Rural electricity utilities need to supply a hamlet, farm or small works from an overhead 10 kV line where there is no building for switchgear. They want an outdoor packaged transformer substation that arrives as one unit, is bolted to short posts and feeds one 400 V line, either underground or overhead.

The line's disconnector stands on a separate pole and has a key lock. Nobody may be able to open the 10 kV compartment while it is live. Crews also want a 230 V lamp socket that still works when the outgoing supply is switched off. The utility fits the roof bushings on site, so their openings must be closed for transport.

| Target | Value |
|---|---|
| Yearly number | 400 |
| Works cost | at most €6,500 |
| Rating | 160 kVA continuous, 10/0.4 kV, three-phase, 50 Hz |
| 10 kV supply it can be set for | ±5% or more, in steps of at most 3% |
| Loss at full load | at most 3.5 kW |
| Climate | outdoors, -45 to +40 °C |
| Protection | IP23 |
| 10 kV insulation | 75 kV impulse |
| Size as shipped | at most 1.2 × 1.2 × 2.8 m high |
| Mass, ready for service | at most 1,200 kg |
| Crane lift | complete, at twice its own weight |
| Posts | four M12 bolts on 740 × 850 mm |
| Each roof bushing | opening 100 mm, four M8 on a 140 mm circle |
| Doors | open at least 100°; stay open against 120 N at the free edge |

**Design reasoning**

## What the rating and the crane ask for

At 160 kVA the line currents are 160,000 / (√3 × 10,000) = 9.24 A and 231 A at 400 V. For a 75 kV impulse I keep 120 mm of air between 10 kV parts and earth.

I estimate 930 kg with oil, but adding up the pieces gives nearer 1,070 kg. The lift uses the higher figure: 2 × 1,070 × 9.81 / 2 = 10.5 kN on each of two hooks.

## Fitting three compartments into 1.2 m

The transformer stands at the rear, with the low-voltage (LV) cabinet beside it. The high-voltage (HV) cabinet sits above, partly over the tank. A hood covers the bushings and a short trunk carries the LV bars across.

| Choice | Taken | Rejected | Why it loses |
|---|---|---|---|
| Layout | HV cabinet on top | all in a row | 701 tank + 400 + 170 + 56 door and handle = 1,327 mm |
| Transformer | oil-filled | dry | needs a ventilated IP23 house; a tank is its own |
| Oil expansion | air cushion under the cover | separate expansion vessel | a second welded vessel and its pipework cost more |
| Windings | aluminium | copper | twice the metal mass at equal resistance (0.61 × 8.9 / 2.7), and dearer per kilogram |
| LV bars | copper 20 × 5 | aluminium 33 × 5 | leaves 2 mm between poles 35 mm apart |
| Sheet parts | laser, punch and brake | press tools | 400 a year doesn't repay dies for such large panels |

## Hanging the transformer from a lap joint

The price of stacking is the joint where the HV cabinet laps the LV cabinet's wall. On the crane the transformer hangs beside it and bends it, by an estimated 5.6 kN m at twice the weight.

Two M12 tie bolts hold the lower corners. A 6 mm rib presses 148 mm above them. Each tie then sees 5.6 / 0.148 / 2 = 19 kN, below its preload of 80 / (0.2 × 0.012) = 33 kN. Gussets 6 mm thick lead this force into the side walls, and four M10 bolts close the rest of the lap. Behind each hook a 6 mm plate spreads the pull over the 2 mm wall. The base rails are 5 mm S355, with holes for the posts' bolts. At twice the weight the edges of 4 mm rails would just reach their 355 MPa yield at the base gussets; 5 mm brings them to about 355 × 4 / 5 = 284 MPa.

## Coils, oil and cold

The LV coil has 44 turns of foil 360 × 0.45 mm, at 231 / 162 = 1.4 A/mm². The HV coil has 1,100 turns of 2.5 mm wire at the middle tap. Each tap is 28 turns, or 2.5%. A rack and pinion under the cover moves the contact bridges 22 mm for each 60° of the knob, over five places.

Full-load loss is 0.41 kW in the core, 0.92 in the LV coils, 1.59 in the HV coils and 0.07 elsewhere, about 3.0 kW. Walls, 28 hollow fins and the end ribs give about 8 m², so a 60 K oil rise needs 2,985 / 8 / 60 = 6.2 W/m²K.

At 20 °C the oil lies 55 mm below the cover. Cooling to -45 °C takes away 190 × 0.00075 × 65 = 9.3 litres, or 28 mm over 0.33 m². The HV bushings therefore have long tails that end 90 mm below the cover, still in oil. A valve limits the tank to 0.3 bar either way.

## Keys before hands

Opening the LV isolator frees a key for the line disconnector. That, once open and earthed, frees the key of the HV door. Removing the upper LV panel trips the breaker, and a clear shroud covers what stays live behind it.

The hood over the HV bushings hangs by two hooks near its lower corners, in the trunk's flanges. Its two screws, at the top, are reached only from inside the HV cabinet, through the open door. Outside screws, or covers over the bushings, could be undone with a tool on a live line, which the brief forbids. A punch could likewise drive out the HV door's hinge pins from below, so these are welded into their lower halves once the door is hung.

The lamp socket is fed from ahead of the isolator, through a 30 mA residual-current breaker. All four outgoing leads pass each steel wall through one hole, so that no wall closes round one of them alone. An underground line leaves instead by two plugged M50 glands in the LV cabinet's floor, for cables up to 34 mm.

## Pieces and how they are made

| Family | Material | Process and what it asks |
|---|---|---|
| Base rails, core clamps | S355, 5 and 4 mm | laser and brake; open sections |
| Cabinets, hood, trunk | DC01, 2 mm; doors 3 mm | laser or turret punch, brake, weld; powder coat |
| Uprights, braces | S235 angle 35 × 35 × 3 | saw and drill; straight cuts |
| Fin walls | S235, 1.5 mm | folded strip; fin ends welded shut |
| Tank rim and cover | S235, 8 and 6 mm | laser; flat gasket seats |
| Core | grain-oriented steel, 0.3 mm | shear and stack; six strip widths |
| Coils | aluminium | wound; pressboard ducts |
| HV links, coil bars | aluminium 1350, 5 mm | laser, bend, tin |
| LV bars | copper, 5 mm | laser, bend, tin |
| Bushings, post insulators | porcelain | shape green, glaze, fire; generous radii |
| Fuse clips | beryllium copper, 0.8 mm | laser, multi-slide, silver |
| Tap changer | G10 laminate, brass, stainless steel | mill, turn, hob |
| Gaskets, pads | NBR, pressboard | steel-rule die; flat shapes |

Fuses, isolator, breakers, socket, locks, hinges, glands, relief valve, level gauge and fasteners are bought.

## Order of assembly

1. Weld the tank and test it for leaks.
2. Build core and coils, hang them from the finished cover, set the hanger nuts, and bolt the coil bars and leads.
3. Dry the active part, lower it into the tank, bolt the cover and fill in a vacuum chamber, which spares the thin walls.
4. Join the base and LV cabinet, set the transformer, then fit the LV gear, bars and wiring.
5. Bolt on the HV cabinet, tie the lap and add the braces.
6. Lay the outgoing leads, then close the duct over them.
7. Fit links, hood and fuses, then panels and doors. Weld the HV door's hinge pins into their lower halves and touch up the paint.

## Check against the brief

| Target | Verdict |
|---|---|
| 400 a year | not shown: the processes need no large press tools, but hours per unit must be worked out against the works' capacity |
| €6,500 | not costed, which must be done before release; aluminium coils, die-free sheet parts and bought switchgear serve it |
| 160 kVA continuous | to be tested in a heat run |
| ±5%, steps at most 3% | met: ±5.1% of turns, steps 2.5% |
| 3.5 kW | met by calculation, about 3.0 kW at the middle tap and 3.1 kW at the lowest; to be measured |
| -45 to +40 °C | oil covers the HV terminals at -45 °C by calculation; the NBR must be a low-temperature grade, as common ones stiffen near -30 °C; seals and hot running to be tested |
| IP23 | to be tested |
| 75 kV impulse | 120 mm at the post insulators; to be tested |
| Size | met: about 1,040 × 1,070 × 2,480 mm, within 1,200 × 1,200 × 2,800 |
| 1,200 kg | met on both estimates: at most about 1,115 kg, with some 45 kg of gear fitted on site; weigh the first unit |
| Lift at twice its weight | to be tested |
| Posts | met: 14 mm holes on 740 × 850 mm |
| Roof bushings | met: three 100 mm openings, each with four M8 studs on a 140 mm circle, blanked for transport |
| Doors | 120° for the 100° asked, met; the stays are sized for 150 N, to be tested |

The weak spots:

- **Lift:** the rails' 284 MPa at twice the weight is an estimate, so the rails need a full stress calculation before release and the first unit a proof lift. The hooks stand nearer the doors than the transformer's middle, so the unit hangs a few degrees out of level.
- **Tank:** welded corners at the fins' lower ends may see local stress above yield at 0.3 bar. A larger air cushion would ease this but uncover the terminals in the cold. Stiffer corners or a lower valve setting must be worked out before release, then proved by a pressure-cycle test.
- **Hood:** it has no openings over the bushings, so it must come off before they can be cleaned, which takes longer. No lock makes the crew put it back before they shut the HV door and close the line again. This stays open: the hood needs an interlock that keeps the HV door from shutting without it, which isn't in the model yet.
- **Tap changes:** these need the line dead and the hood unscrewed.
- **Small feeds:** the socket and trip feeds have no fuse of their own size where they leave the bars. They are short, sleeved and tied clear, but must still be checked against IEC 61439-1's rules for unprotected conductors, or be fused at the bars.

design.py (build123d, millimetres) builds the pieces and their assembly, and ends with product, the parts list, where each made piece names the folder of its shop programs. Part 1 of 7:

FILE: design.py
"""Outdoor packaged transformer substation, 160 kVA, 10/0.4 kV, as it leaves the works.

x runs along the base from the transformer to the doors, and the lead duct is on -y.
Roof bushings, arresters and the line disconnector are fitted on site: the roof seats are blanked.
This type has one outgoing line, and no metering, feeder ways or LV arresters.
"""

import math
from dataclasses import dataclass
from functools import cache

from build123d import *


UP, DOWN, BACK, FRONT, FAR, NEAR = (0, 0, 1), (0, 0, -1), (1, 0, 0), (-1, 0, 0), (0, 1, 0), (0, -1, 0)
BOTH = (-1, 1)
THROUGH = 3000
ON_Z = (Align.CENTER, Align.CENTER, Align.MIN)

# Fasteners, by thread size
FLATS = {5: 8, 6: 10, 8: 13, 10: 16, 12: 18}
HEAD_H = {6: 4, 8: 5.3, 10: 6.4, 12: 7.5}
PAN_HEAD = {5: (9.5, 3.7), 6: (12, 4.6)}
NUT_H = {6: 5.2, 8: 6.8, 10: 8.4, 12: 10.8}
WASHER = {5: (5.3, 10), 6: (6.4, 12), 8: (8.4, 16), 10: (10.5, 20), 12: (13, 24)}
WASHER_T = {5: 1, 6: 1.6, 8: 1.6, 10: 2, 12: 2.5}
CLINCH = {5: (6.4, 8.7, 2), 6: (8.7, 11, 4)}  # hole, body, height
CLEAR = {5: 5.5, 6: 6.6, 8: 9, 10: 11, 12: 13.5}
PITCH = {5: 0.8, 6: 1, 8: 1.25, 10: 1.5, 12: 1.75}
FINE_PITCH, LOCK_NUT_H = 1.5, 5  # glands, locks and the socket outlet
CONICAL_D = {6: 14, 8: 18, 10: 23, 12: 29}  # DIN 6796, pressed flat
CONICAL_T = {6: 1.5, 8: 2, 10: 2.5, 12: 3}
CHROMATE = "#8f855c zinc steel"  # zinc-plated and yellow-passivated
CHAMFER, DRILL_POINT = 0.5, 0.3  # a drill's point, as a share of its diameter

# Base
WIDTH = 900
HALF = WIDTH / 2
BASE_L, BASE_H, BASE_T, RAIL_T, RAIL_FOOT = 1005, 90, 4, 5, 40
BASE_SLOT, BASE_BOLT_Z = 14, 50
RAIL_SLOTS = [(83, 108), (416, 452), (477, 556)]  # for other foot gauges
RAIL_UPRIGHT_SLOT = ((342, 23), (342, 45))
ANCHOR_X, ANCHOR_Y = (160, 900), 25
TANK_X, CROSS_SPAN, FOOT_GAUGE = 320, 560, 550
CROSS_X = [TANK_X + s * CROSS_SPAN / 2 for s in BOTH]
CROSS_W, CROSS_H, CROSS_TAB = 76, 40, 60
CROSS_SLOT, FOOT_SHIFT = (82, 132), 10
GUSSET_X, GUSSET_TOP_X, GUSSET_TOP, GUSSET_TAB = 635, 748, 195, 60
GUSSET_EYE, GUSSET_EYE_D = (726, 124), 44
ANGLE, ANGLE_T, ANGLE_GAUGE = 35, 3, 20
UPRIGHT_FOOT, UPRIGHT_L, UPRIGHT_END, UPRIGHT_LEAN = (766, 172), 1155, 75, 4.5
BRACE_TOP, BRACE_SPAN, BRACE_END, BRACE_LEAN = (660, 2200), 1065, 16, 14.5
BRACE_FOOT = (BRACE_TOP[0] + BRACE_SPAN * math.sin(math.radians(BRACE_LEAN)), BRACE_TOP[1] - BRACE_SPAN * math.cos(math.radians(BRACE_LEAN)))

# HV cabinet
SHEET, FLANGE = 2, 28
HV_X, HV_DEPTH, HV_Z, ROOF_Z, ROOF_LIP = 380, 400, 1190, 2460, 14
LV_X = HV_X + HV_DEPTH
HV_MID = HV_X + HV_DEPTH / 2
HV_TOP = ROOF_Z - 2 * SHEET
FUSE_PITCH, FUSE_Z, POST_SPAN = 257, 1890, 390
FUSE_Y = [-FUSE_PITCH, 0, FUSE_PITCH]
POST_Z = [FUSE_Z + s * POST_SPAN / 2 for s in BOTH]
DIMPLE_D, DIMPLE_H = 50, 6
BEAD_L, HV_BEAD_Z, LV_BEAD_Z = 850, (1840, 1960), (355, 985)
HV_BEAD, LV_BEAD = (3, 2.5), (8, 6)  # width of the crown, height
BRACKET_PITCH, BRACKET_L, BRACKET_H, BRACKET_T = 310, 80, 44, 4
BRACKET_HOLE_IN, BRACKET_HOLE_PITCH = 18, 22
EARTH_SHELF_Z, EARTH_SHELF_L, EARTH_SHELF_OUT, EARTH_SHELF_T = 2268, 90, 58, 3
EARTH_SHELF_HOLES = [(-46, y) for y in (-33, 0, 33)]
LEDGE_Z, LEDGE_L, LEDGE_OUT, LEDGE_DROP = 1645, 890, 36, 15
SIDE_BOLTS = [(410, 2200), (410, 2320)]  # take the line bracket on site
FLOOR_BOLT = (472, 1206)
HOOK_AT, HOOK_W, HOOK_L, HOOK_T, HOOK_SLOPE = (560, 2322), 46, 72, 5, 30
HOOK_BAR_D, HOOK_BAR_IN, HOOK_BAR_CHAMFER = 16, 10, 3
HOOK_BACKING_X, HOOK_BACKING_Z, HOOK_BACKING_T, HOOK_BACKING_HOLE = (386, 748), (2150, 2445), 6, 28
LOOP_X, LOOP_Z, LOOP_SPAN, LOOP_OUT, LOOP_D = (432, 836), 1291, 64, 45, 10
SEAT_D, SEAT_CIRCLE, BLANK_D, ROOF_BLADE_T = 100, 140, 170, 6  # roof bushings: their seats and their flat stems
ROOF_SEATS = [(HV_MID, y) for y in FUSE_Y]
BLANK_GASKET_D, BLANK_GASKET_T, BLANK_GAP, ROOF_STUD_L, ROOF_COLLAR_D = 125, 6, 4, 20, 14
LAP_BOLTS = [(s * 250, z) for s in BOTH for z in (1235, 1325)]
LAP_TIE_Y, LAP_TIE_Z, LAP_TIE_L = 430, 1207, 160  # two M12 at 80 N m clamp the lap's lower corners
LAP_TIES = [(s * LAP_TIE_Y, LAP_TIE_Z) for s in BOTH]
LAP_GUSSET_L, LAP_GUSSET_W, LAP_GUSSET_TOE, LAP_PLATE_T, LAP_SNIPE = 62, 52, 10, 6, 3
LAP_SEAT_W, LAP_SEAT_H, LAP_RIB_W = 32, 28, 70
UPSTAND_H, FLASHING_H, FLASHING_GAP, FLASHING_LEAN = 22, 42, 6, 15  # over the lap of the two cabinets

# Fuse gear
POST_H, POST_D, INSERT_D, INSERT_L, FOOT_THREAD, HEAD_THREAD = 120, 104, 22, 28, 12, 8
POST_CORE_D, POST_FOOT_D, POST_FOOT_H, POST_RIB_ROOT, POST_RIB_TIP = 56, 68, 10, 14, 7
POST_RIBS, POST_RIB_FIRST, POST_RIB_PITCH = 4, 31, 23
INSERT_TAP_L, INSERT_DRILL_L, INSERT_GROOVE = 18, 21, (16, 4, 19)  # the groove's flank, width and diameter
CEMENT_T, CEMENT_FLARE = 3, 2
POST_X = HV_X + SHEET + DIMPLE_H
LINK_X, LINK_W, LINK_T = POST_X + POST_H, 25, 5
LINK_TAIL, LINK_RUN, LINK_RISE, LINK_SHIFT_Z = 15, 55, 30, (1500, 1660)
ENTRY_KNEE, ENTRY_STEP, ENTRY_H = 55, HV_MID - ROOF_BLADE_T / 2 - LINK_T - LINK_X, 200
FUSE_D, FUSE_L, FUSE_CAP, FUSE_TUBE_D = 55, 412, 50, 51
CLIP_T, CLIP_X, CLIP_AXIS, CLIP_WRAP, CLIP_MOUTH, CLIP_FLARE, CLIP_LIP, STOP_T = 0.8, (-29, 11), 40, 25, 16, 7, 10, 2

# Lead duct
DUCT_X, DUCT_R, DUCT_T, DUCT_Z, DUCT_L = 585, 58, 1.5, 1215, 436
DUCT_STAND, DUCT_FLANGE, DUCT_BOLT, DUCT_BOLT_END = 6, 88, 77, 112
DUCT_TOP = DUCT_Z + 2 * DUCT_L
DUCT_BOLTS = [(DUCT_X + s * DUCT_BOLT, z) for s in BOTH for z in (DUCT_Z + DUCT_BOLT_END, DUCT_TOP - DUCT_BOLT_END)]
STRAP_W, STRAP_T, STRAP_END = 30, 1, 55
LEAD_HOLE_D, LEAD_HOLE_Y, LEAD_HOLE_Z = 80, -385, 1265
WIRE_COVER_X, WIRE_COVER_Y, WIRE_COVER_Z = 525, -310, 1314
HAND_HOLE_X, HAND_HOLE_W, HAND_HOLE_LAP = (555, 752), 94, 12  # in the floor under the wire cover
DRIP_PLATE_BOLTS = [(x + s * HAND_HOLE_LAP, LEAD_HOLE_Y) for x, s in zip(HAND_HOLE_X, BOTH)]
DRIP_SLOTS, DRIP_SLOT_PITCH, DRIP_SLOT = 9, 20, (80, 3)
LEAD_GLAND_THREAD, LEAD_GLAND_BORE, LEAD_GLAND_FLATS, LEAD_GLAND_H, LEAD_GLAND_SEAL = 63, 50, 68, 45, (20, 40)
LEAD_GLAND_HOLE, LEAD_GLAND_PLAY = LEAD_GLAND_THREAD + 0.4, 2
WEEP_D = 8  # lets out condensed water
LINE_BLOCK_AT, LINE_BLOCK_BOLT, LINE_BLOCK_PITCH = (-290, 2250), 72, 28
LINE_BLOCK_BOLTS = [(LINE_BLOCK_AT[0], LINE_BLOCK_AT[1] + s * LINE_BLOCK_BOLT) for s in BOTH]

# Hood and trunk
HOOD_X, HOOD_Y, HOOD_W, HOOD_Z, HOOD_EAVE, HOOD_SLOPE = 140, 70, 700, 1011, 1385, 30
HOOD_FLANGE, HOOD_TOP, HOOD_EAR = 30, 1572, (1528, 1562)
HOOD_RIDGE = HOOD_EAVE + (HV_X - SHEET - HOOD_X) * math.tan(math.radians(HOOD_SLOPE))
HOOD_TOP_SCREWS = [(HOOD_Y + s * 312, 1550) for s in BOTH]
HOOD_HOOKS = [(HOOD_Y + s * 366, z) for s, z in zip(BOTH, (1092, 1150))]
HOOD_HOOK_D, HOOD_HOOK_NECK, HOOD_HOOK_HEAD = 8, SHEET + 0.5, (16, 3)  # the head's diameter and height
HOOD_KEYHOLE, HOOD_DROP = (10, 18), 16  # in the trunk: the slot's width and its entry's diameter; the entry is this much higher
FAR_FLANGE_Z = 1130  # the hood's far flange passes over the oil fittings
HOOD_SLOT_W, HOOD_HOLE_D = 7, 8.7  # the holes' play is far less than the drop, so that the hooks stay caught
HOOD_SPARE_Z, HOOD_SHIFT = 1596, 10  # slots for a taller transformer
SIGN_W, SIGN_H, SIGN_Z = 132, 76, 1344
TRUNK_Z, TRUNK_FLANGE = 1030, 32
TRUNK_HALF = HOOD_W / 2 + HOOD_FLANGE
TRUNK_SLOTS = [((512, 1158), (530, 1158)), ((690, 1158), (742, 1158)), ((668, 1046), (686, 1046))]
TRUNK_FLOOR_X, HV_FLOOR_X, HV_FLOOR_LIP = 505, 480, 14
SKIRT_T, SKIRT_H, SKIRT_GAP, SKIRT_PLAY, SKIRT_RETURN = 3, 56, 2, 1, 40
SKIRT_BOLT_Z, SKIRT_RAISE, SKIRT_LOWER = 1046, 12, 4

# LV cabinet
LV_DEPTH, LV_H, LV_ROOF_H = 170, 1270, 18
LV_BACK, LV_TOP = LV_X + LV_DEPTH, BASE_H + LV_H
EARTH_BOLTS = [(s * 410, 280) for s in BOTH]
SOCKET_AT, PLUG_AT, SIDE_HOLE_D = (905, 702), (895, 1084), 40.4
SIDE_SLIT, SLIT_W, SIDE_PINHOLE, PINHOLE_D = ((819, 1069), (819, 1143)), 8, (808, 994), 6
SOCKET_THREAD, SOCKET_L, GLAND_THREAD, GLAND_L = 50, 35, 50, 14
SOCKET_H, SOCKET_WELL, SOCKET_PINS, SOCKET_EARTH = 12, (39, 17.5), (5.5, 19), (4, 33)  # CEE 7/3: across and deep; holes and earth clips, across and apart
SOCKET_D, SOCKET_RIM_D, SOCKET_SEAL_T, SOCKET_SEAL_GAP = 66, 54, 2, 1.6  # its two seals, free and squeezed
LID_D, LID_T, LID_HINGE, LID_KNUCKLE_D, LID_KNUCKLE_W, LID_PIN_D, LID_SWING = 56, 4, (33, 13), 8, 12, 3, 100
GLAND_AT, GLAND_HOLE = [(855, 170), (855, 290)], 50.4  # gland hole M50

# Doors
DOOR_T, DOOR_GAP, DOOR_DEPTH, DOOR_LIP, SEAL_W, SEAL_T = 3, 2, 19, 14, 20, 6
DOOR_OUT = DOOR_GAP + DOOR_DEPTH
LV_DOOR, LV_DOOR_Z, LV_OPENING = (860, 1160), BASE_H + LV_H / 2, (800, 1100)
HV_DOOR, HV_OPENING = (740, 540), (680, 480)
STIFFENER_IN, STIFFENER_END, STIFFENER_W, STIFFENER_H, STIFFENER_FOOT = 140, 78, 44, 20, 15  # from the door's edges
HINGE_OUT, HINGE_SIDE, HINGE_END, KNUCKLE_D, KNUCKLE_H, HINGE_PIN_D, DOOR_SWING = 10, 10, 70, 14, 40, 8, 120
BACKING_W, BACKING_H, BACKING_T, BACKING_Y = 40, 120, 4, (425, 380)
CATCH_IN, CATCH_Z, LEVER_L = 58, (310, 1150), 103
LOCK_Z, LOCK_D, TONGUE_L, TONGUE_W, TONGUE_T, TONGUE_WING, TONGUE_RAMP = 1800, 22, 45, 20, 4, 14, 20
LOCK_HOLE, LOCK_HOLE_FLATS, LOCK_FLATS = 22.5, 20.1, 19.8  # the usual cut-out of a quarter-turn, and its housing's flats
LOCK_GRIP, DOOR_SHIFT, DOOR_DROP = DOOR_OUT + SHEET, 20, 9  # an unhinged door comes free this far to the side and down
SPINDLE_SQUARE, SPINDLE_TAP_END, LOCK_PLAY = 8, -10, 0.2
LOCK_END, SPINDLE_END = LOCK_PLAY - LOCK_GRIP, LOCK_PLAY - LOCK_GRIP - TONGUE_T
BOND_L, BOND_COLLAR_D, BOND_COLLAR, BOND_IN, BOND_Z, BOND_DROP = 14, 16, 2, 40, (600, 1690), 300  # earth studs

# Door stays, for 150 N at a door's free edge; z = 0 is the top of the opening
STAY_IN, STAY_SIDE, STAY_RAIL_END = 28, 250, 70  # from the hinge's axis
STAY_BEAM_L, STAY_BEAM_W, STAY_BEAM_T, STAY_TONGUE_L, STAY_TONGUE_W = 886, 50, 4, 670, 12
STAY_L, STAY_W, STAY_LINK_T, STAY_LINK_Z, STAY_RAIL_T, STAY_RAIL_EDGE = 380, 24, 5, -11, 3, 20
STAY_PIN_D, STAY_HEAD_D, STAY_HEAD_H, STAY_COLLAR_H, STAY_PLAY = 10, 16, 4, 5, 0.2
STAY_RAIL_Z, STAY_NECK_L = STAY_LINK_Z - STAY_COLLAR_H - STAY_PLAY, STAY_RAIL_T + 3 * STAY_PLAY
STAY_E_CLIP = (8, 16, 1)  # DIN 6799: groove, outside, thickness
KEEPER_W, KEEPER_T, KEEPER_DROP, KEEPER_LIP, KEEPER_RAMP = 30, 0.8, 2, 20, 30
KEEPER_ROOT, KEEPER_RIVETS = (42, 70), (50, 62)  # from the pin, with the door wide open

# LV gear
MOUNT_Y, MOUNT_W, MOUNT_H, MOUNT_T = 300, 40, 20, 3
PLATE_W, PLATE_Z, PLATE_T = 660, (340, 1030), 3
PLATE_X = LV_X + SHEET + MOUNT_H + PLATE_T
PLATE_SCREW_Z = (PLATE_Z[0] + 25, PLATE_Z[1] - 25)
PLATE_SCREWS = [(s * MOUNT_Y, z) for s in BOTH for z in PLATE_SCREW_Z]
STANDOFF_H, BAR_W, BAR_T, BAR_TAIL, PALM_W, BAR_END_PITCH = 35, 20, 5, 12, 30, 30
SPACER_STUD_L, SPACER_TAP_L, TERMINAL_T = 8, 13, 12
BAR_X = PLATE_X + STANDOFF_H
GEAR_Y, POLE_PITCH, OUTLET_PITCH = 110, 35, 80
POLE_Y = [GEAR_Y + k * POLE_PITCH for k in (-1, 0, 1)]
OUTLET_Y = [GEAR_Y + k * OUTLET_PITCH for k in (-1, 0, 1)]
GEAR_DEPTH, GEAR_NOSE, NOSE_PLAY, GEAR_TAB, GEAR_EAR, GEAR_EAR_T = 80, 98, 4, 18, 10, 4
POLE_BARRIER_X, POLE_BARRIER_L, POLE_BARRIER_T = (10, 65), 45, 2
ISOLATOR_Z, ISOLATOR_W, ISOLATOR_H, ISOLATOR_NOSE_D = 920, 150, 120, 96
KEY_AT, KEY_BARREL_D = (58, 42), 14  # the isolator's lock
BREAKER_Z, BREAKER_W, BREAKER_H, BREAKER_NOSE_W, BREAKER_NOSE_H = 680, 105, 165, 95, 60
BREAKER_FIXING, BREAKER_SCREW_SEAT = (35, 126), 44
BREAKER_SCREWS = [(GEAR_Y + a * BREAKER_FIXING[0] / 2, BREAKER_Z + b * BREAKER_FIXING[1] / 2) for a in BOTH for b in BOTH]
TOGGLE_PIVOT, TOGGLE_L, TOGGLE_THROW = 70, 50, 30
DIN_W, DIN_TROUGH, DIN_H, DIN_T, DIN_SLOT, DIN_SLOT_PITCH = 35, 27, 7.5, 1, (15, 5.3), 25  # DIN rail
DIN_Y, DIN_L, DIN_SPACER_L = -165, 100, 25
DIN_SCREWS = [(DIN_Y + s * (DIN_L - DIN_SLOT_PITCH) / 2, ISOLATOR_Z) for s in BOTH]
HOLDER_W, HOLDER_PITCH, HOLDER_H, HOLDER_DEPTH, HOLDER_NOSE_H, HOLDER_NOSE, HOLDER_FOOT, HOLDER_HOOK = 17.5, 18, 80, 44, 45, 68, 5, 1.2
HOLDER_AT, RCBO_AT = (DIN_Y + HOLDER_PITCH, ISOLATOR_Z), (DIN_Y - HOLDER_PITCH / 2, ISOLATOR_Z)
RCBO_W, RCBO_PIVOT, RCBO_TOGGLE_L = HOLDER_W + HOLDER_PITCH, 52, 24
SWITCH_AT, SWITCH_W, SWITCH_PLUNGER_D, SWITCH_PLUNGER_L, OVERTRAVEL = (HOLDER_AT[0], 800), 32, 10, 35, 4
GEAR_CASES = [(GEAR_Y, ISOLATOR_Z, ISOLATOR_W), (*SWITCH_AT, SWITCH_W)]
GEAR_SCREWS = [(y + s * (width / 2 + GEAR_EAR), z) for y, z, width in GEAR_CASES for s in BOTH]
FEED_Z, ISOLATOR_OUT_Z = (ISOLATOR_Z + s * (ISOLATOR_H / 2 + GEAR_TAB) for s in (1, -1))
BREAKER_IN_Z, BREAKER_OUT_Z = (BREAKER_Z + s * (BREAKER_H / 2 + GEAR_TAB) for s in (1, -1))
STANDOFF_Z, OUTLET_Z, OUTLET_SHIFT_Z, NEUTRAL_STANDOFF_Z, NEUTRAL_EARTH_Z = 455, 385, (545, 485), 900, 500
BAR_SHIFT_X = (500, 650)
BAR_WINDOW_W, BAR_WINDOW_Z = 350, (1060, 1130)
CLEAT_W, CLEAT_T, CLEAT_Z, CLEAT_SCREW_Y, CLEAT_SCREW_Z = 420, 8, (1040, 1150), 195, (1060, 1115)
PILLAR_L, PILLAR_Y, PANEL_W, PANEL_T, PANEL_LIP = 95, 250, 788, 2, 14
PANEL_RIM_X, PANEL_NOTCH = LV_BACK - 9, (6, -50, 35)  # the notch for a catch: its depth, and its ends from the catch's axis
UPPER_PANEL_Z, UPPER_PILLARS = (490, 1260), [(s * PILLAR_Y, z) for s in BOTH for z in (600, 1000)]
LOWER_PANEL_Z, LOWER_PILLARS = (181, 540), [(s * PILLAR_Y, z) for s in BOTH for z in (360, 515)]
SHROUD_W, SHROUD_Z, SHROUD_T, SHROUD_GAP, SHROUD_HOLE = 450, (756, 1102), 2, 2, 8  # its holes let it shrink in the cold
SHROUD_PILLARS = [(s * (SHROUD_W / 2 - 20), z) for s in BOTH for z in (780, 1010)]

# Wires and what holds them; a wire's size is its section in mm2
WIRE_D = {1.5: 3, 2.5: 3.7, 4: 4.2, 5: 3.4, 6: 4.8, 70: 13.3, 120: 19}
WIRE_BEND = {1.5: 10, 2.5: 16, 4: 16, 5: 120, 6: 16, 70: 55, 120: 82}  # on its centre line, as the fitter dresses it
BEND_STEP, FERRULE_COLLAR, LUG_MOUTH = 25, 5, 2
RING_LUG_BARREL = {2.5: (2.3, 4.3, 6), 6: (3.6, 5.6, 7), 70: (11.5, 16.5, 20)}  # by the largest wire that it takes: bore, outside, length
RING_LUG_T = {2.5: 1, 6: 1, 70: 4}
LUG_PALM_W, LUG_PALM_T, LUG_L, LUG_BARREL = 28, 4, 52, (15.5, 19.5, 32)  # the barrel's bore, outside and length
TIE_MOUNT_W, TIE_MOUNT_T, TIE_MOUNT_H, TIE_MOUNT_REACH, TIE_MOUNT_BAR, TIE_SLOT = 12, 2, 5, 13, 6, (5.5, 2.5)  # for ties 4.8 wide
TIE_BRIDGE_L, TIE_BRIDGE_W, TIE_BRIDGE_T, TIE_BRIDGE_H, TIE_BRIDGE_SPAN = 36, 8, 1, 6, 14

# The four outgoing leads
BUNDLE_D, TREFOIL_D = 46, 41
P_CLIP_W, P_CLIP_T, P_CLIP_WALL, P_CLIP_RISE, P_CLIP_REACH = 20, 2, 2.5, 3, 38
LEAD_BRACKET_Z, LEAD_BRACKET_L, LEAD_BRACKET_W, LEAD_BRACKET_H, LEAD_BRACKET_END = (480, 780, 1080), 55, 36, 50, 12
LEAD_RUN_Y, LEAD_RUN_Z = (-225, -80), 230  # the clips under the mounting plate: round all four, and round the three phases
DUCT_CLIPS, DUCT_STUD_L, DUCT_STUD_COLLAR = [(590, 1400), (578, 1720), (566, 2040)], 14, (14, 2)
DRIP_LOOP = [(712, LEAD_HOLE_Y, LEAD_HOLE_Z), (600, -380, 1210), (580, -490, 1298)]
BUNDLE_KNEE_Z, BUNDLE_FORK, SPREAD_Y, SPREAD_Z = (1370, 2122), (672, -511, 2178), -497, 2228
LINE_BLOCK_W, LINE_BLOCK_H, LINE_MOUTH, LINE_SCREW_D, LINE_SCREW_Y = 70, 48, (22, 3), 14, 18  # a mouth's diameter and depth
LINE_POLES = [(k - 1.5) * LINE_BLOCK_PITCH for k in range(4)]

# Small wiring and earth leads
SOCKET_AMPS, TRIP_AMPS = 16, 1
SLEEVED_D, LOOM_SLEEVE, TRIP_LINK_BOW = 4.8, (9, 10), (7, 18)  # over a sleeved feed; the bore and outside of the socket loom's sleeve; the link's straight ends and its bow
WIRE_NOTCH = 18  # wires leave the shroud by notches, so that it lifts off them
MOUTH_D, MOUTH_L, WELL_D, WELL_IN, WELL_H = 6, 8, 5, 5, 3  # a screw terminal: its mouth, and the well of its screw
HOLDER_MOUTH, SWITCH_MOUTH = 20, (60, 9)  # from the rail; from the plate and from the plunger
TRIP_BLOCK_X, TRIP_BLOCK_W, TRIP_BLOCK_H, TRIP_MOUTH, TRIP_PITCH, TRIP_Z = (12, 32), 14, 22, 20, 10, 725
SOCKET_FLAT, SOCKET_THREAD_L, SOCKET_MOUTH, SOCKET_WIRE_PITCH = 20, 20, 29, 8
NEUTRAL_WIRE_Z = (1000, 700, 560)  # on the neutral bar: the socket's neutral, the trip coil's return, the socket's earth
WIRE_TIES = {  # on the mounting plate: where the wire crosses its tie mount, and which way
    "feed 1": (-15, 1018, NEAR), "feed 2": (-150, 1018, NEAR),
    "fuse 1": (-25, 885, UP), "fuse 2": (-118, 984, NEAR),
    "trip 1": (-116, TRIP_Z, FAR), "trip 2": (-15, TRIP_Z, FAR),
    "socket 1": (-208, 822, NEAR), "socket 2": (-268, 750, DOWN),
    "PE 1": (-175, NEUTRAL_WIRE_Z[2], NEAR), "PE 2": (-225, 650, UP),
    "earth": (-185, 385, DOWN),
}
TIE_MOUNT_SCREWS = [(y - way[2] * TIE_MOUNT_REACH, z + way[1] * TIE_MOUNT_REACH) for y, z, way in WIRE_TIES.values()]
SOCKET_TIE_Y, EARTH_TIE_Y, TANK_EARTH_KNEES = -395, -295, (330, 650)  # the tank's lead turns at this y, and then at this x
DOOR_TIE, JAMB_TIE = 55, (17, 80)  # a bond's ties: over the door's stud; in from the hinge and under the cabinet's stud
BOND_BIGHT, BOND_FREE, BOND_NOTCH = (30, 110), 250, (11, 90)  # the bight's reach back and in from the jamb; its length; its notch in the upper panel

# Tank; x is counted from its middle from here on
FOOT_L, FOOT_W, FOOT_H, FOOT_HOLE, FOOT_TOW_X = 680, 76, 42, 15, 318
SLEEVE_D, SLEEVE_T = 22, 3
TANK_R, TANK_HALF, FLOOR_T, FLOOR_R, PAN_H, PAN_T, PAN_R = 189, 290, 4, 195, 66, 3, 190
FLOOR_Z = BASE_H + FOOT_H
PAN_Z = FLOOR_Z + FLOOR_T
WALL_Z, WALL_H, WALL_T, SHELL_T = PAN_Z + PAN_H, 780, 1.5, 2
FINS, FIN_PITCH, FIN_GAP, FIN_DEPTH, FIN_RIM = 10, 58, 6, 160, 45
FIN_W, FIN_H, FIN_Z = FIN_GAP + 2 * WALL_T, WALL_H - 2 * FIN_RIM, WALL_Z + FIN_RIM
FAN_STEP, FAN_DEPTH = 16.5, (162, 115)  # each fanned fin stands on a flat panel of its own
FAN_W, FAN_R = 2 * TANK_R * math.sin(math.radians(FAN_STEP / 2)), TANK_R * math.cos(math.radians(FAN_STEP / 2))
RIBS, RIB_STEP, RIB_DEPTH, RIB_T = 5, 22, 30, 6  # solid, as folds this low can't be corrugated
ROD_D, RIB_ROD_ARC = 6, (RIBS - 1) * RIB_STEP + 4
RIB_ROD_R, SHELL_ARC = TANK_R + SHELL_T + RIB_DEPTH - ROD_D / 2, (180 + 2 * FAN_STEP, 360 - 2 * FAN_STEP)
RIM_Z, RIM_T, RIM_IN, RIM_R = WALL_Z + WALL_H, 8, 185, 245
GIRDER_W, GIRDER_T, GIRDER_RUN_OUT, RIM_LEG_H, RIM_LEG_T = 60, 6, 25, 50, TANK_R - RIM_IN  # carry the ends of all fins
GASKET_T, GASKET_GAP, COVER_T = 8, 6, 6
GASKET_R, GASKET_STOP_R = (200, 242), 192
COVER_Z = RIM_Z + RIM_T + GASKET_GAP
DECK_Z = COVER_Z + COVER_T
COVER_BOLTS, COVER_BOLT_R = 32, 225
LUG_Y, LUG_W, LUG_H, LUG_T, LUG_EYE = 372, 84, 96, 8, 38
TIE_DOWN_R, TIE_DOWN_ANGLE, TIE_DOWN_SPAN, TIE_DOWN_DROP, TIE_DOWN_BEND, TIE_DOWN_D = 206, 36, 72, 34, 26, 8
COVER_BOND_BOLT, COVER_BOND_ANGLE, COVER_BOND_L, COVER_BOND_W, COVER_BOND_T = COVER_BOLTS // 4, 120, 40, 24, 1.5
RATING_AT, RATING_W, RATING_T = (29, 553), 150, 1
DRAIN_Y, TANK_EARTH_Y, BOSS_Z, BOSS_L = 0, 150, PAN_Z + 30, 25
DRAIN_THREAD, DRAIN_BOSS_D, EARTH_THREAD, EARTH_BOSS_D = (20, 1.5), 35, 12, 30
DRAIN_HOLE, DRAIN_PLUG_L, NECK_PLUG_L, NECK_HEXAGON = 16, 14, 16, (41, 0, 12)
OIL_LITRES, GAS_H = 190, 55  # the fill, and the gas cushion over it, at 20 C
NECK_AT, NECK_THREAD, NECK_D, NECK_H = [(-65, 448), (25, 450)], (30, 2), 45, 40  # in the open, beyond the hood's far cheek
FITTING_H, FLOAT_DEPTH = 70, 60
POCKET_AT, POCKET_D, POCKET_BORE, POCKET_L, POCKET_FLOOR, POCKET_HEAD_D, POCKET_HEAD_H = (-20, 462), 16, 10.5, 100, 10, 25, 20
POCKET_THREAD, POCKET_TAP_L, POCKET_PLUG_L, POCKET_PLUG_D, POCKET_PLUG_HEXAGON = (12, 1.5), 16, 12, 17, (13, 3, 9)

# Bushings
BUSHING_Y, HV_BUSHING_X, HV_BUSHING_PITCH, LV_BUSHING_X, LV_BUSHING_PITCH = 60, -30, 190, 115, 100
HV_BUSHING_Y = [BUSHING_Y + k * HV_BUSHING_PITCH for k in (-1, 0, 1)]
LV_BUSHING_Y = [BUSHING_Y + (k - 1.5) * LV_BUSHING_PITCH for k in range(4)]
NEUTRAL_Y, *PHASE_Y = LV_BUSHING_Y
HV_BUSHINGS, LV_BUSHINGS = [(HV_BUSHING_X, y) for y in HV_BUSHING_Y], [(LV_BUSHING_X, y) for y in LV_BUSHING_Y]
SKIRT_BOLTS = [(BUSHING_Y + k * LV_BUSHING_PITCH, SKIRT_BOLT_Z) for k in (-3, -1, 1, 3)]  # a socket wrench reaches them between the bushings
STANDOFFS = [(y, STANDOFF_Z) for y in (NEUTRAL_Y, *OUTLET_Y)] + [(NEUTRAL_Y, NEUTRAL_STANDOFF_Z)]
PLATE_NUTS = {5: GEAR_SCREWS + TIE_MOUNT_SCREWS + BREAKER_SCREWS + DIN_SCREWS, 6: STANDOFFS + UPPER_PILLARS + LOWER_PILLARS + SHROUD_PILLARS}
HV_HOLE, STUD_CIRCLE, STUD_D, STUD_L, STUD_COLLAR = 74, 123, 10, 45, (12.5, 3)  # tank hole 12/250
LV_HOLE = 28  # tank hole 1/250
RUBBER_T, RUBBER_GAP, CUSHION_T, STEM_D, STEM_WASHER_D, STEM_WASHER_T = 5, 4, 1.5, 12, 40, 4
STEM_HOLE, STEM_SEAL_D, RISER_PAD_D, CAP_D, HV_BORE, LV_BORE = STEM_D + 0.5, 30, 30, 45, 16, 14
SEAL_SEAT_D, SEAL_SEAT_H, STEM_PIN_D, STEM_PIN_L, STEM_SLOT, STEM_SLOT_H = 36, 3, 3, 28, (32, 4.5), 8
PORCELAIN_Z = DECK_Z + RUBBER_GAP
HV_PORCELAIN_H, HV_TAIL, HV_TAIL_D, COLLAR_D, COLLAR_H, RING_BORE, RING_T, CAP_H = 240, 100, 70, 110, 20, 96, 6, 16
SHEDS, SHED_D, SHED_FIRST, SHED_PITCH, HV_NECK_D = 5, 88, 64, 35, 56
SHED_DROOP, SHED_TIP, SHED_H, HV_FLARE, HV_FLARE_H = 3, 7, 19, 8, 20
LV_PORCELAIN_D, LV_PORCELAIN_H, LV_INNER_D, LV_INNER_H = 56, 55, 50, 30
LV_WAIST_D, LV_WAIST_Z, LV_WAIST_RAMP, LV_SHOULDER_Z, LV_CROWN_D = 42, (19, 27), 5, 40, 48
HV_STEM_Z, HV_STEM_L, LV_STEM_Z, LV_STEM_L, STEM_THREAD, RISER_THREAD = 870, 430, 916, 188, 38, 46
HV_CAP_Z = PORCELAIN_Z + HV_PORCELAIN_H + RUBBER_GAP
LV_CAP_Z = PORCELAIN_Z + LV_PORCELAIN_H + RUBBER_GAP
LINK_Z = HV_CAP_Z + CAP_H + NUT_H[STEM_D]
BAR_Z = LV_CAP_Z + STEM_WASHER_T + NUT_H[STEM_D]
RING_Z = PORCELAIN_Z + COLLAR_H + CUSHION_T
HV_TAIL_Z, LV_TAIL_Z = PORCELAIN_Z - HV_TAIL, COVER_Z - CUSHION_T - LV_INNER_H
HV_PIN_Z, LV_PIN_Z = (z + STEM_SLOT_H / 2 for z in (HV_TAIL_Z, LV_TAIL_Z))
LINE_LUG_Z, LV_NUT_Z = (z - CUSHION_T - STEM_WASHER_T - NUT_H[STEM_D] for z in (HV_TAIL_Z, LV_TAIL_Z))
RISER_Z = LV_NUT_Z - STEM_WASHER_T  # a riser lies between two brass pads; the stems' nuts take 15 N m

# Core and coils, star and star, 1.64 T, impedance 4.5%
KVA, HZ, HV_VOLTS, LV_VOLTS = 160, 50, 10000, 400
LV_TURNS, LV_FOIL, HV_WIRE, INNER_HV_TURNS, TAP_TURNS, LAMINATION = 44, (360, 0.45), 2.5, 387, 28, 0.3
HV_TURNS = LV_TURNS * HV_VOLTS // LV_VOLTS  # at the middle tap
PACKETS = [(135, 52), (120, 81), (105, 100), (85, 117), (70, 126), (55, 134)]  # strip width, stack over it
CORE_W, CORE_STACK = PACKETS[0][0], PACKETS[-1][1]
LIMB_PITCH, WINDOW_H, LOWER_YOKE_Z = 300, 405, 221
LIMB_Y = [-LIMB_PITCH, 0, LIMB_PITCH]
YOKE_SPAN = WINDOW_H + CORE_W
YOKE_Z = [LOWER_YOKE_Z, LOWER_YOKE_Z + YOKE_SPAN]
PAD_T, CLAMP_L, CLAMP_H, CLAMP_W, CLAMP_T = 2, 840, 90, 50, 4
CLAMP_X = CORE_STACK / 2 + PAD_T
CLAMP_STUD_Y, CLAMP_STUD_L, TIE_X, TIE_Y, TIE_L, HANGER_Y = 380, 185, 97, LIMB_PITCH / 2, 675, 400  # the tie rods' nuts take 40 N m, about 17 kN
CLAMP_RIB_T, CLAMP_RIB_W, CLAMP_RIB_SNIPE, CLAMP_RIB_Y = 5, (16, 44), 4, 11  # its narrow and its wide end; a pair stands this far from a tie rod
COIL_H, END_RING_H, COIL_BULGE = 380, 20, 8
COIL_Z = LOWER_YOKE_Z + (YOKE_SPAN - COIL_H) / 2
FORMER_D, LV_COIL_D, BARRIER_D, INNER_HV_D, HV_COIL_D = (149.5, 152.5), (158.7, 206), (220.2, 227), (227, 244), (252.2, 286)
STICKS, STICK_W, STICK_T, COOLING_STICK_T, FORMER_STICK_T, WEDGE_D = 8, 8, 7, 4, 3, 7
WEDGE_AT = [(a * (PACKETS[1][1] + WEDGE_D) / 2, b * (PACKETS[2][0] + WEDGE_D) / 2) for a in BOTH for b in BOTH]
START_BAR_X, FINISH_BAR_X = FORMER_D[1] / 2, 104
PHASES, FIRST_TAP = "UVW", 2  # even taps lie on one side of the winding's break, odd ones on the other
STAR_LEAD_HOLE, STAR_BIGHT_D, STAR_TAPE_Y = 5, 320, 54
STAR_LEAD_ANGLE, TAP_LEAD_ANGLE, LINE_LEAD_ANGLE, CROSSOVER_ANGLE = 5, 5, 28, 15  # round a coil from its front, or from tap to tap
TAP_WELD_Z, LINE_WELD_Z = COIL_Z + COIL_H / 2, COIL_Z + COIL_H - 3 * END_RING_H
STAR_LEAD_AT = [polar(sum(INNER_HV_D) / 4, 180 - s * STAR_LEAD_ANGLE) for s in BOTH]
SHIELD_W, SHIELD_PLAY, SHIELD_TAB_X, SHIELD_TAB_W, SHIELD_TAB_L = 170, 1, 60, 20, 10
BLOCK_X, BLOCK_Y, BLOCK_L, BLOCK_W = 104, 45, 70, 30
BLOCK_H = COIL_Z - LOWER_YOKE_Z - CLAMP_H / 2
COIL_TOP, CLAMP_TOP = COIL_Z + COIL_H, YOKE_Z[1] + CLAMP_H / 2
HANGER_D, HANGER_L, HANGER_STUD_L, HANGER_SET = 20, COVER_Z - CLAMP_TOP - 22, 48, 6
CORE_STRIP_W, CORE_STRIP_T, CORE_STRIP_DEPTH, CORE_STRIP_RISE, CORE_STRIP_KNEE, CORE_STRIP_TAIL = 20, 0.5, 30, 6, 59, 14
LOCATOR_D, LOCATOR_PIN_D, LOCATOR_PIN_L, LOCATOR_HOLE, CORE_CUSHION_T, CORE_CUSHION_GAP = 40, 12, 30, 20, 10, 8
LOCATOR_H = LOWER_YOKE_Z - CLAMP_H / 2 - CORE_CUSHION_GAP - PAN_Z
RISER_X, STAR_X, RISER_BEND, RISER_SHIFT_Z = 164, 144, 7, (840, 905)
RISER_BOLT_Z, STAR_BOLT_Y, STAR_Z = 805, 65, YOKE_Z[1]
LAP_W, LAP_PAD_T = 40, 5  # the coil bars' bolts take 40 N m, about 20 kN, which the pads spread to 42 MPa
FINISH_BAR_RISE, START_BAR_RISE = 8, 20  # over the top of the coil
LEAD_X, LEAD_CLEAT_W, LEAD_CLEAT_T, LEAD_CLEAT_BOLT_Y, COIL_LEAD_SLOT, COIL_LEAD_HOLE = -154, 30, 8, 210, 4, 5

# Tap changer: five places of 2.5%
TAP_AT, TAP_STEP, TAP_PITCH, TAP_PLACES = (85, 330), 60, 22, 5
TAP_SWING, TAP_TRAVEL = TAP_STEP * (TAP_PLACES - 1) / 2, TAP_PITCH * (TAP_PLACES - 1) / 2
MODULE, TEETH, PRESSURE_ANGLE, BACKLASH = 2, 21, 20, 0.2
PINION_R = MODULE * TEETH / 2
BOARD_X, BOARD_Y, BOARD_Z, BOARD_T = (-8, 100), (-350, 383), 890, 10
BOARD_POSTS = [(x, y) for x in (6, 86) for y in (-335, 368)]
CONTACT_X, CONTACT_GROUP_Y, CONTACT_PRELOAD = 15, (-220, -30, 160), 0.3
CONTACT_Y = [y + (k - TAP_PLACES / 2) * TAP_PITCH for y in CONTACT_GROUP_Y for k in range(TAP_PLACES + 1)]
BOARD_POST_D, BOARD_BOLT, BOARD_TAP_L, BOARD_DRILL_L = 16, 8, 20, 24
TAP_STUD, TAP_STUD_HOLE, TAP_STUD_L, TAP_STUD_THREAD, CONTACT_D = 6, 6.1, 22, 14, 12
RACK_X, RACK_Y, RACK_T, RACK_GAPS, RACK_ROOT_R = 36, (-250, 394), 8, 19, 1.05
GUIDE_X, GUIDE_Y, GUIDE_SLOT, GUIDE_HEAD_D, GUIDE_PLAY = 48, (-125, 232), 8, 15, 0.15
GUIDE_SLOTS = [[(GUIDE_X, y + s * TAP_TRAVEL) for s in BOTH] for y in GUIDE_Y]
BRIDGE_W, BRIDGE_T, BRIDGE_DROP, BRIDGE_RIVET, RIVET_HOLE, RIVET_SEAT_D, RIVET_GRIP = 34, 0.8, 3, 9, 4.1, 10, 6
BRIDGE_RIVETS = [(GUIDE_X, y + s * BRIDGE_RIVET) for y in CONTACT_GROUP_Y for s in BOTH]
SHAFT_D, JOURNAL_D, SHAFT_PLAY, CROSS_PIN_D = 16, 12, 0.06, 4
SHAFT_GROOVE_D, O_RING_GROOVE_W, E_CLIP_D, E_CLIP_T = 12, 3.3, 23, 1.3  # O-ring 12 x 2.5 and E-clip DIN 6799 12
DIAL_D, DIAL_H, SPIGOT_D, SPIGOT_L, SHAFT_END_PLAY = 80, 14, 30, 22, 1
INDEX_R, INDEX_LIFT, INDEX_HOLE, INDEX_DEPTH, PLUNGER_THREAD = 22, 6, 5.2, 7, (10, 1)
INDEX_ANGLES = [90 - TAP_SWING + k * TAP_STEP for k in range(TAP_PLACES)]
TICK_R, TICK_W, TICK_DEPTH = (31, 38), 1.5, 0.4
KNOB_Z, KNOB_TAIL, KNOB_NOSE, KNOB_W, KNOB_H = DECK_Z + DIAL_H + SHAFT_END_PLAY, 44, 36, 28, 20
PINION_FACE, PINION_HUB_H, PINION_PIN_Z = (0.5, 10), 27, 19
E_CLIP_Z = DECK_Z - SPIGOT_L - SHAFT_END_PLAY - E_CLIP_T
SHAFT_GROOVES = [(E_CLIP_Z - BOARD_Z, E_CLIP_T + 0.05), (DECK_Z - BOARD_Z - O_RING_GROOVE_W / 2, O_RING_GROOVE_W)]  # lower flank, width
CROSS_PIN_Z = (PINION_PIN_Z, KNOB_Z + KNOB_H / 2 - BOARD_Z)

# Where the larger pieces have their origins
HV_AT, HV_REAR_AT, LV_AT = (HV_X, 0, HV_Z), (LV_X, 0, HV_Z), (LV_X, 0, BASE_H)
HOOD_AT, TRUNK_AT, PLATE_AT = (HV_X, HOOD_Y, HOOD_Z), (HV_X, HOOD_Y, TRUNK_Z), (PLATE_X, 0, PLATE_Z[0])

WIRE_COVER_AT, DRIP_PLATE_AT = (WIRE_COVER_X, WIRE_COVER_Y, WIRE_COVER_Z), (sum(HAND_HOLE_X) / 2, LEAD_HOLE_Y, HV_Z)


# Sketches and features that many pieces share


def line_amps(volts):
    return 1000 * KVA / (math.sqrt(3) * volts)


def polar(radius, degrees):
    return radius * math.cos(math.radians(degrees)), radius * math.sin(math.radians(degrees))


def four_on(circle, centres):
    """Four places on a bolt circle about each centre."""
    return [(x + u, y + v) for x, y in centres for u, v in (polar(circle / 2, 45 + 90 * k) for k in range(4))]


def frame_planes(origin):
    """Plan, flank and face planes on which the substation's own coordinates hold, for a piece with this origin."""
    return [Plane(-Vector(origin), plane.x_dir, plane.z_dir) for plane in (Plane.XY, Plane.XZ, Plane.YZ)]


def outline(points, radii=()):
    with BuildSketch() as sketch:
        Polygon(*points, align=None)
        for point, radius in zip(points, radii):
            if radius:
                fillet(sketch.vertices().sort_by_distance((*point, 0))[0], radius)
    return sketch.sketch


def oblong(u0, u1, v0, v1, radius=0):
    return outline([(u0, v0), (u1, v0), (u1, v1), (u0, v1)], [radius] * 4)


def centred(width, height, at=(0, 0), radius=0):
    return oblong(at[0] - width / 2, at[0] + width / 2, at[1] - height / 2, at[1] + height / 2, radius)


def circles(diameter, spots=((0, 0),)):
    with BuildSketch() as sketch:
        with Locations(*spots):
            Circle(diameter / 2)
    return sketch.sketch


def ring_sector(inner, outer, start, end):
    middle = (start + end) / 2
    with BuildSketch() as sketch:
        with BuildLine():
            for radius in (inner, outer):
                ThreePointArc(polar(radius, start), polar(radius, middle), polar(radius, end))
            for angle in (start, end):
                Line(polar(inner, angle), polar(outer, angle))
        make_face()
    return sketch.sketch


def oval(radius):
    """The tank's plan at this distance from its centre line."""
    with BuildSketch() as sketch:
        SlotCenterToCenter(2 * TANK_HALF, 2 * radius, rotation=90)
    return sketch.sketch


def beside(points, distance):
    """The line that runs this far to the left of a line of points."""
    ways = [(Vector(b) - Vector(a)).normalized() for a, b in zip(points, points[1:])]
    lefts = [Vector(-way.Y, way.X) for way in ways]
    shifted = [Vector(p) + (a + b) * (distance / (1 + a.dot(b))) for p, a, b in zip(points, lefts[:1] + lefts, lefts + lefts[-1:])]
    return [(p.X, p.Y) for p in shifted]


def band(points, width):
    """A flat strip about a centre line."""
    return outline(beside(points, -width / 2) + beside(points, width / 2)[::-1])


def folded(points, thickness, radii=None):
    """The section of bent sheet that lies to the left of the points; inside radii are one thickness unless given."""
    radii = radii or [thickness] * (len(points) - 2)
    lefts = [(Vector(b) - Vector(a)).cross(Vector(c) - Vector(b)).Z > 0 for a, b, c in zip(points, points[1:], points[2:])]
    own = [0, *(r + thickness * left for r, left in zip(radii, lefts)), 0]
    other = [0, *(r + thickness * (not left) for r, left in zip(radii, lefts)), 0]
    return outline([*points, *beside(points, thickness)[::-1]], own + other[::-1])


def channel(width, depth, thickness):
    return folded([(-width / 2, depth), (-width / 2, 0), (width / 2, 0), (width / 2, depth)], thickness)


def prism(sketch, plane, start, end, mode=Mode.ADD):
    extrude(plane.offset(start) * sketch, amount=end - start, dir=plane.z_dir, mode=mode)


def cut(sketch, plane, start=-THROUGH, end=THROUGH):
    prism(sketch, plane, start, end, Mode.SUBTRACT)


def trim(sketch, plane):
    prism(sketch, plane, -THROUGH, THROUGH, Mode.INTERSECT)


def holes(diameter, spots, plane, start=-THROUGH, end=THROUGH):
    cut(circles(diameter, spots), plane, start, end)


def slots(width, ends, plane, start=-THROUGH, end=THROUGH):
    with BuildSketch() as sketch:
        for a, b in ends:
            SlotCenterPoint((Vector(a) + Vector(b)) / 2, b, width)
    cut(sketch.sketch, plane, start, end)


def turned(profile, radii=(), mode=Mode.ADD):
    revolve(Plane.XZ * outline(profile, radii), Axis.Z, mode=mode)


def tube(bore, outside, start, end):
    turned([(bore / 2, start), (outside / 2, start), (outside / 2, end), (bore / 2, end)])


def bush(bore, outside, start, end):
    """A tube with all four edges chamfered."""
    a, b, c = bore / 2, outside / 2, CHAMFER
    turned([(a, start + c), (a + c, start), (b - c, start), (b, start + c), (b, end - c), (b - c, end), (a + c, end), (a, end - c)])


def chamfered_hole(diameter, start, end, at=(0, 0)):
    r, c = diameter / 2, CHAMFER
    profile = outline([(0, start), (r + c, start), (r, start + c), (r, end - c), (r + c, end), (0, end)])
    revolve(Pos(*at) * (Plane.XZ * profile), Axis((*at, 0), UP), mode=Mode.SUBTRACT)


def swept(section, path):
    sweep(Plane(path @ 0, z_dir=path % 0) * section, path)


def hexagon(flats, start, end):
    with BuildSketch() as sketch:
        RegularPolygon(flats / 2, 6, major_radius=False)
    prism(sketch.sketch, Plane.XY, start, end)


def tray(plane, length, width, thickness, side, end):
    """A sheet on the plane with all four edges folded up."""
    flat_l, flat_w = length / 2 - 2 * thickness, width / 2 - 2 * thickness
    prism(channel(width, side, thickness), Plane(plane.origin, plane.y_dir, plane.x_dir), -flat_l, flat_l)
    prism(channel(length, end, thickness), Plane(plane.origin, plane.x_dir, -plane.y_dir), -flat_w, flat_w)


def emboss(plane, spots, length, width, height):
    """Dimples or beads with walls at 45 degrees, raised from the face of the sheet that lies in the plane."""
    with BuildSketch() as root:
        if length == width:
            Circle(width / 2 + height)
        else:
            SlotOverall(length + 2 * height, width + 2 * height)
    for spot in spots:
        extrude(plane * Pos(*spot) * root.sketch, amount=height, taper=45)
        extrude(plane.offset(-SHEET) * Pos(*spot) * root.sketch, amount=height, taper=45, mode=Mode.SUBTRACT)


def cover_bolt_spots():
    """Evenly spaced round the oval, from the middle of the front toward -y."""
    arc, spots = math.pi * COVER_BOLT_R, []
    for k in range(COVER_BOLTS // 2):
        run = k * (4 * TANK_HALF + 2 * arc) / COVER_BOLTS - TANK_HALF
        x, y = polar(COVER_BOLT_R, 180 + 180 * min(max(run / arc, 0), 1))
        spots.append((x, y - TANK_HALF + max(-run, 0, run - arc)))
    return spots + [(-x, -y) for x, y in spots]


# Base


def make_near_rail():
    with BuildPart() as rail:
        prism(folded([(0, BASE_H), (0, 0), (RAIL_FOOT, 0)], RAIL_T), Plane.YZ, 0, BASE_L)
        slots(BASE_SLOT, [((a, BASE_BOLT_Z), (b, BASE_BOLT_Z)) for a, b in RAIL_SLOTS] + [RAIL_UPRIGHT_SLOT], Plane.XZ)
        holes(CLEAR[12], [(x, BASE_BOLT_Z) for x in CROSS_X], Plane.XZ)
        holes(BASE_SLOT, [(x, ANCHOR_Y) for x in ANCHOR_X], Plane.XY)
    return rail.part


def make_far_rail():
    with BuildPart() as rail:
        mirror(make_near_rail(), about=Plane.XZ)
    return rail.part


@cache
def make_cross_member():
    with BuildPart() as member:
        tray(Plane((0, 0, 0), FAR, DOWN), WIDTH - 2 * RAIL_T, CROSS_W, BASE_T, CROSS_H, CROSS_TAB)
        holes(CLEAR[12], [(0, BASE_BOLT_Z - BASE_H)], Plane.XZ)
        under_feet = [((0, s * FOOT_GAUGE / 2 - FOOT_SHIFT), (0, s * FOOT_GAUGE / 2 + FOOT_SHIFT)) for s in BOTH]
        slots(BASE_SLOT, [[(0, y) for y in CROSS_SLOT], *under_feet], Plane.XY)
    return member.part


def make_near_gusset():
    plan, flank, _ = frame_planes(LV_AT)
    tab_top, bend_x = BASE_H + GUSSET_TAB, LV_X - 2 * BASE_T
    with BuildPart() as gusset:
        prism(outline([(GUSSET_X, BASE_H), (LV_X, BASE_H), (LV_X, GUSSET_TOP), (GUSSET_TOP_X, GUSSET_TOP)]), flank, HALF - BASE_T, HALF)
        cut(oblong(bend_x, LV_X, BASE_H, tab_top + BASE_T), flank)
        prism(folded([(GUSSET_TOP_X, -HALF), (LV_X, -HALF), (LV_X, FLANGE - HALF)], BASE_T), plan, BASE_H, tab_top)  # weld tab
        holes(GUSSET_EYE_D, [GUSSET_EYE], flank)
        holes(CLEAR[10], [UPRIGHT_FOOT], flank)
    return gusset.part


def make_far_gusset():
    with BuildPart() as gusset:
        mirror(make_near_gusset(), about=Plane.XZ)
    return gusset.part


def angle_section():
    heel, toe = ANGLE_GAUGE, ANGLE_GAUGE - ANGLE
    return outline([(toe, 0), (toe, -ANGLE_T), (heel - ANGLE_T, -ANGLE_T), (heel - ANGLE_T, -ANGLE), (heel, -ANGLE), (heel, 0)])


def make_near_upright():
    with BuildPart() as upright:
        prism(angle_section(), Plane.XY, -UPRIGHT_END, UPRIGHT_L - UPRIGHT_END)
        holes(CLEAR[10], [(0, 0)], Plane.XZ)
    return upright.part


def make_far_upright():
    with BuildPart() as upright:
        mirror(make_near_upright(), about=Plane.XZ)
    return upright.part


@cache
def make_brace():
    with BuildPart() as brace:
        prism(angle_section(), Plane.XY, -BRACE_END, BRACE_SPAN + BRACE_END)
        holes(CLEAR[10], [(0, 0), (0, BRACE_SPAN)], Plane.XZ)
    return brace.part


# LV cabinet


def make_lv_shell():
    """Wall, both sides and the door jambs with their rain lips."""
    plan, flank, face = frame_planes(LV_AT)
    jamb = LV_OPENING[0] / 2 + SHEET
    side = [(LV_BACK + DOOR_LIP, jamb), (LV_BACK, jamb), (LV_BACK, HALF), (LV_X, HALF)]
    wall = (face, LV_X, LV_X + SHEET)
    with BuildPart() as shell:
        prism(folded(side + [(x, -y) for x, y in side[::-1]], SHEET), plan, BASE_H, LV_TOP)
        for z in (BASE_H, LV_TOP):
            cut(centred(2 * (jamb + SHEET), LV_H - LV_OPENING[1], (0, z)), face, LV_BACK - SHEET)
        emboss(Plane((0, 0, -BASE_H), NEAR, FRONT), [(0, z) for z in LV_BEAD_Z], BEAD_L, *LV_BEAD)
        holes(CLEAR[12], EARTH_BOLTS, *wall)
        holes(CLEAR[10], LAP_BOLTS, *wall)
        holes(CLEAR[12], LAP_TIES, *wall)
        holes(LEAD_GLAND_THREAD + LEAD_GLAND_PLAY, [(LEAD_HOLE_Y, LEAD_HOLE_Z)], *wall)
        cut(oblong(BUSHING_Y - BAR_WINDOW_W / 2, BUSHING_Y + BAR_WINDOW_W / 2, *BAR_WINDOW_Z), *wall)
        holes(CLINCH[6][0], [(BUSHING_Y + s * CLEAT_SCREW_Y, z) for s in BOTH for z in CLEAT_SCREW_Z], *wall)
        holes(CLEAR[10], [BRACE_FOOT], flank)
        holes(GLAND_HOLE, [SOCKET_AT], flank, 0)
        holes(SIDE_HOLE_D, [PLUG_AT], flank, 0)
        holes(PINHOLE_D, [SIDE_PINHOLE], flank, 0)
        slots(SLIT_W, [SIDE_SLIT], flank, 0)
    return shell.part


@cache
def make_lv_frame_rail():
    """Sill or header of the door opening."""
    half = LV_OPENING[0] / 2 + 2 * SHEET
    with BuildPart() as rail:
        prism(folded([(-SHEET, -(LV_H - LV_OPENING[1]) / 2), (-SHEET, 0), (DOOR_LIP, 0)][::-1], SHEET), Plane.XZ, -half, half)
    return rail.part


def make_lv_floor():
    plan, _, _ = frame_planes((LV_X + LV_DEPTH / 2, 0, BASE_H))
    with BuildPart() as floor:
        tray(Plane.XY, LV_DEPTH - 2 * SHEET, WIDTH - 2 * SHEET, SHEET, FLANGE, FLANGE)
        holes(GLAND_HOLE, GLAND_AT, plan)
        holes(WEEP_D, [(0, LEAD_HOLE_Y)], Plane.XY)
    return floor.part


def make_lv_roof():
    """Let into the shell flush with its top, and welded all round; its upstand keeps water from the lap of the cabinets."""
    half, bend = LV_DEPTH / 2 - SHEET, 2 * SHEET
    with BuildPart() as roof:
        prism(channel(WIDTH - 2 * SHEET, LV_ROOF_H, SHEET), Plane((0, 0, 0), FAR, FRONT), bend - half, half - bend)
        prism(folded([(half, -LV_ROOF_H), (half, 0), (SHEET - half, 0), (SHEET - half, UPSTAND_H)], SHEET), Plane.XZ, SHEET + bend - HALF, HALF - SHEET - bend)
    return roof.part
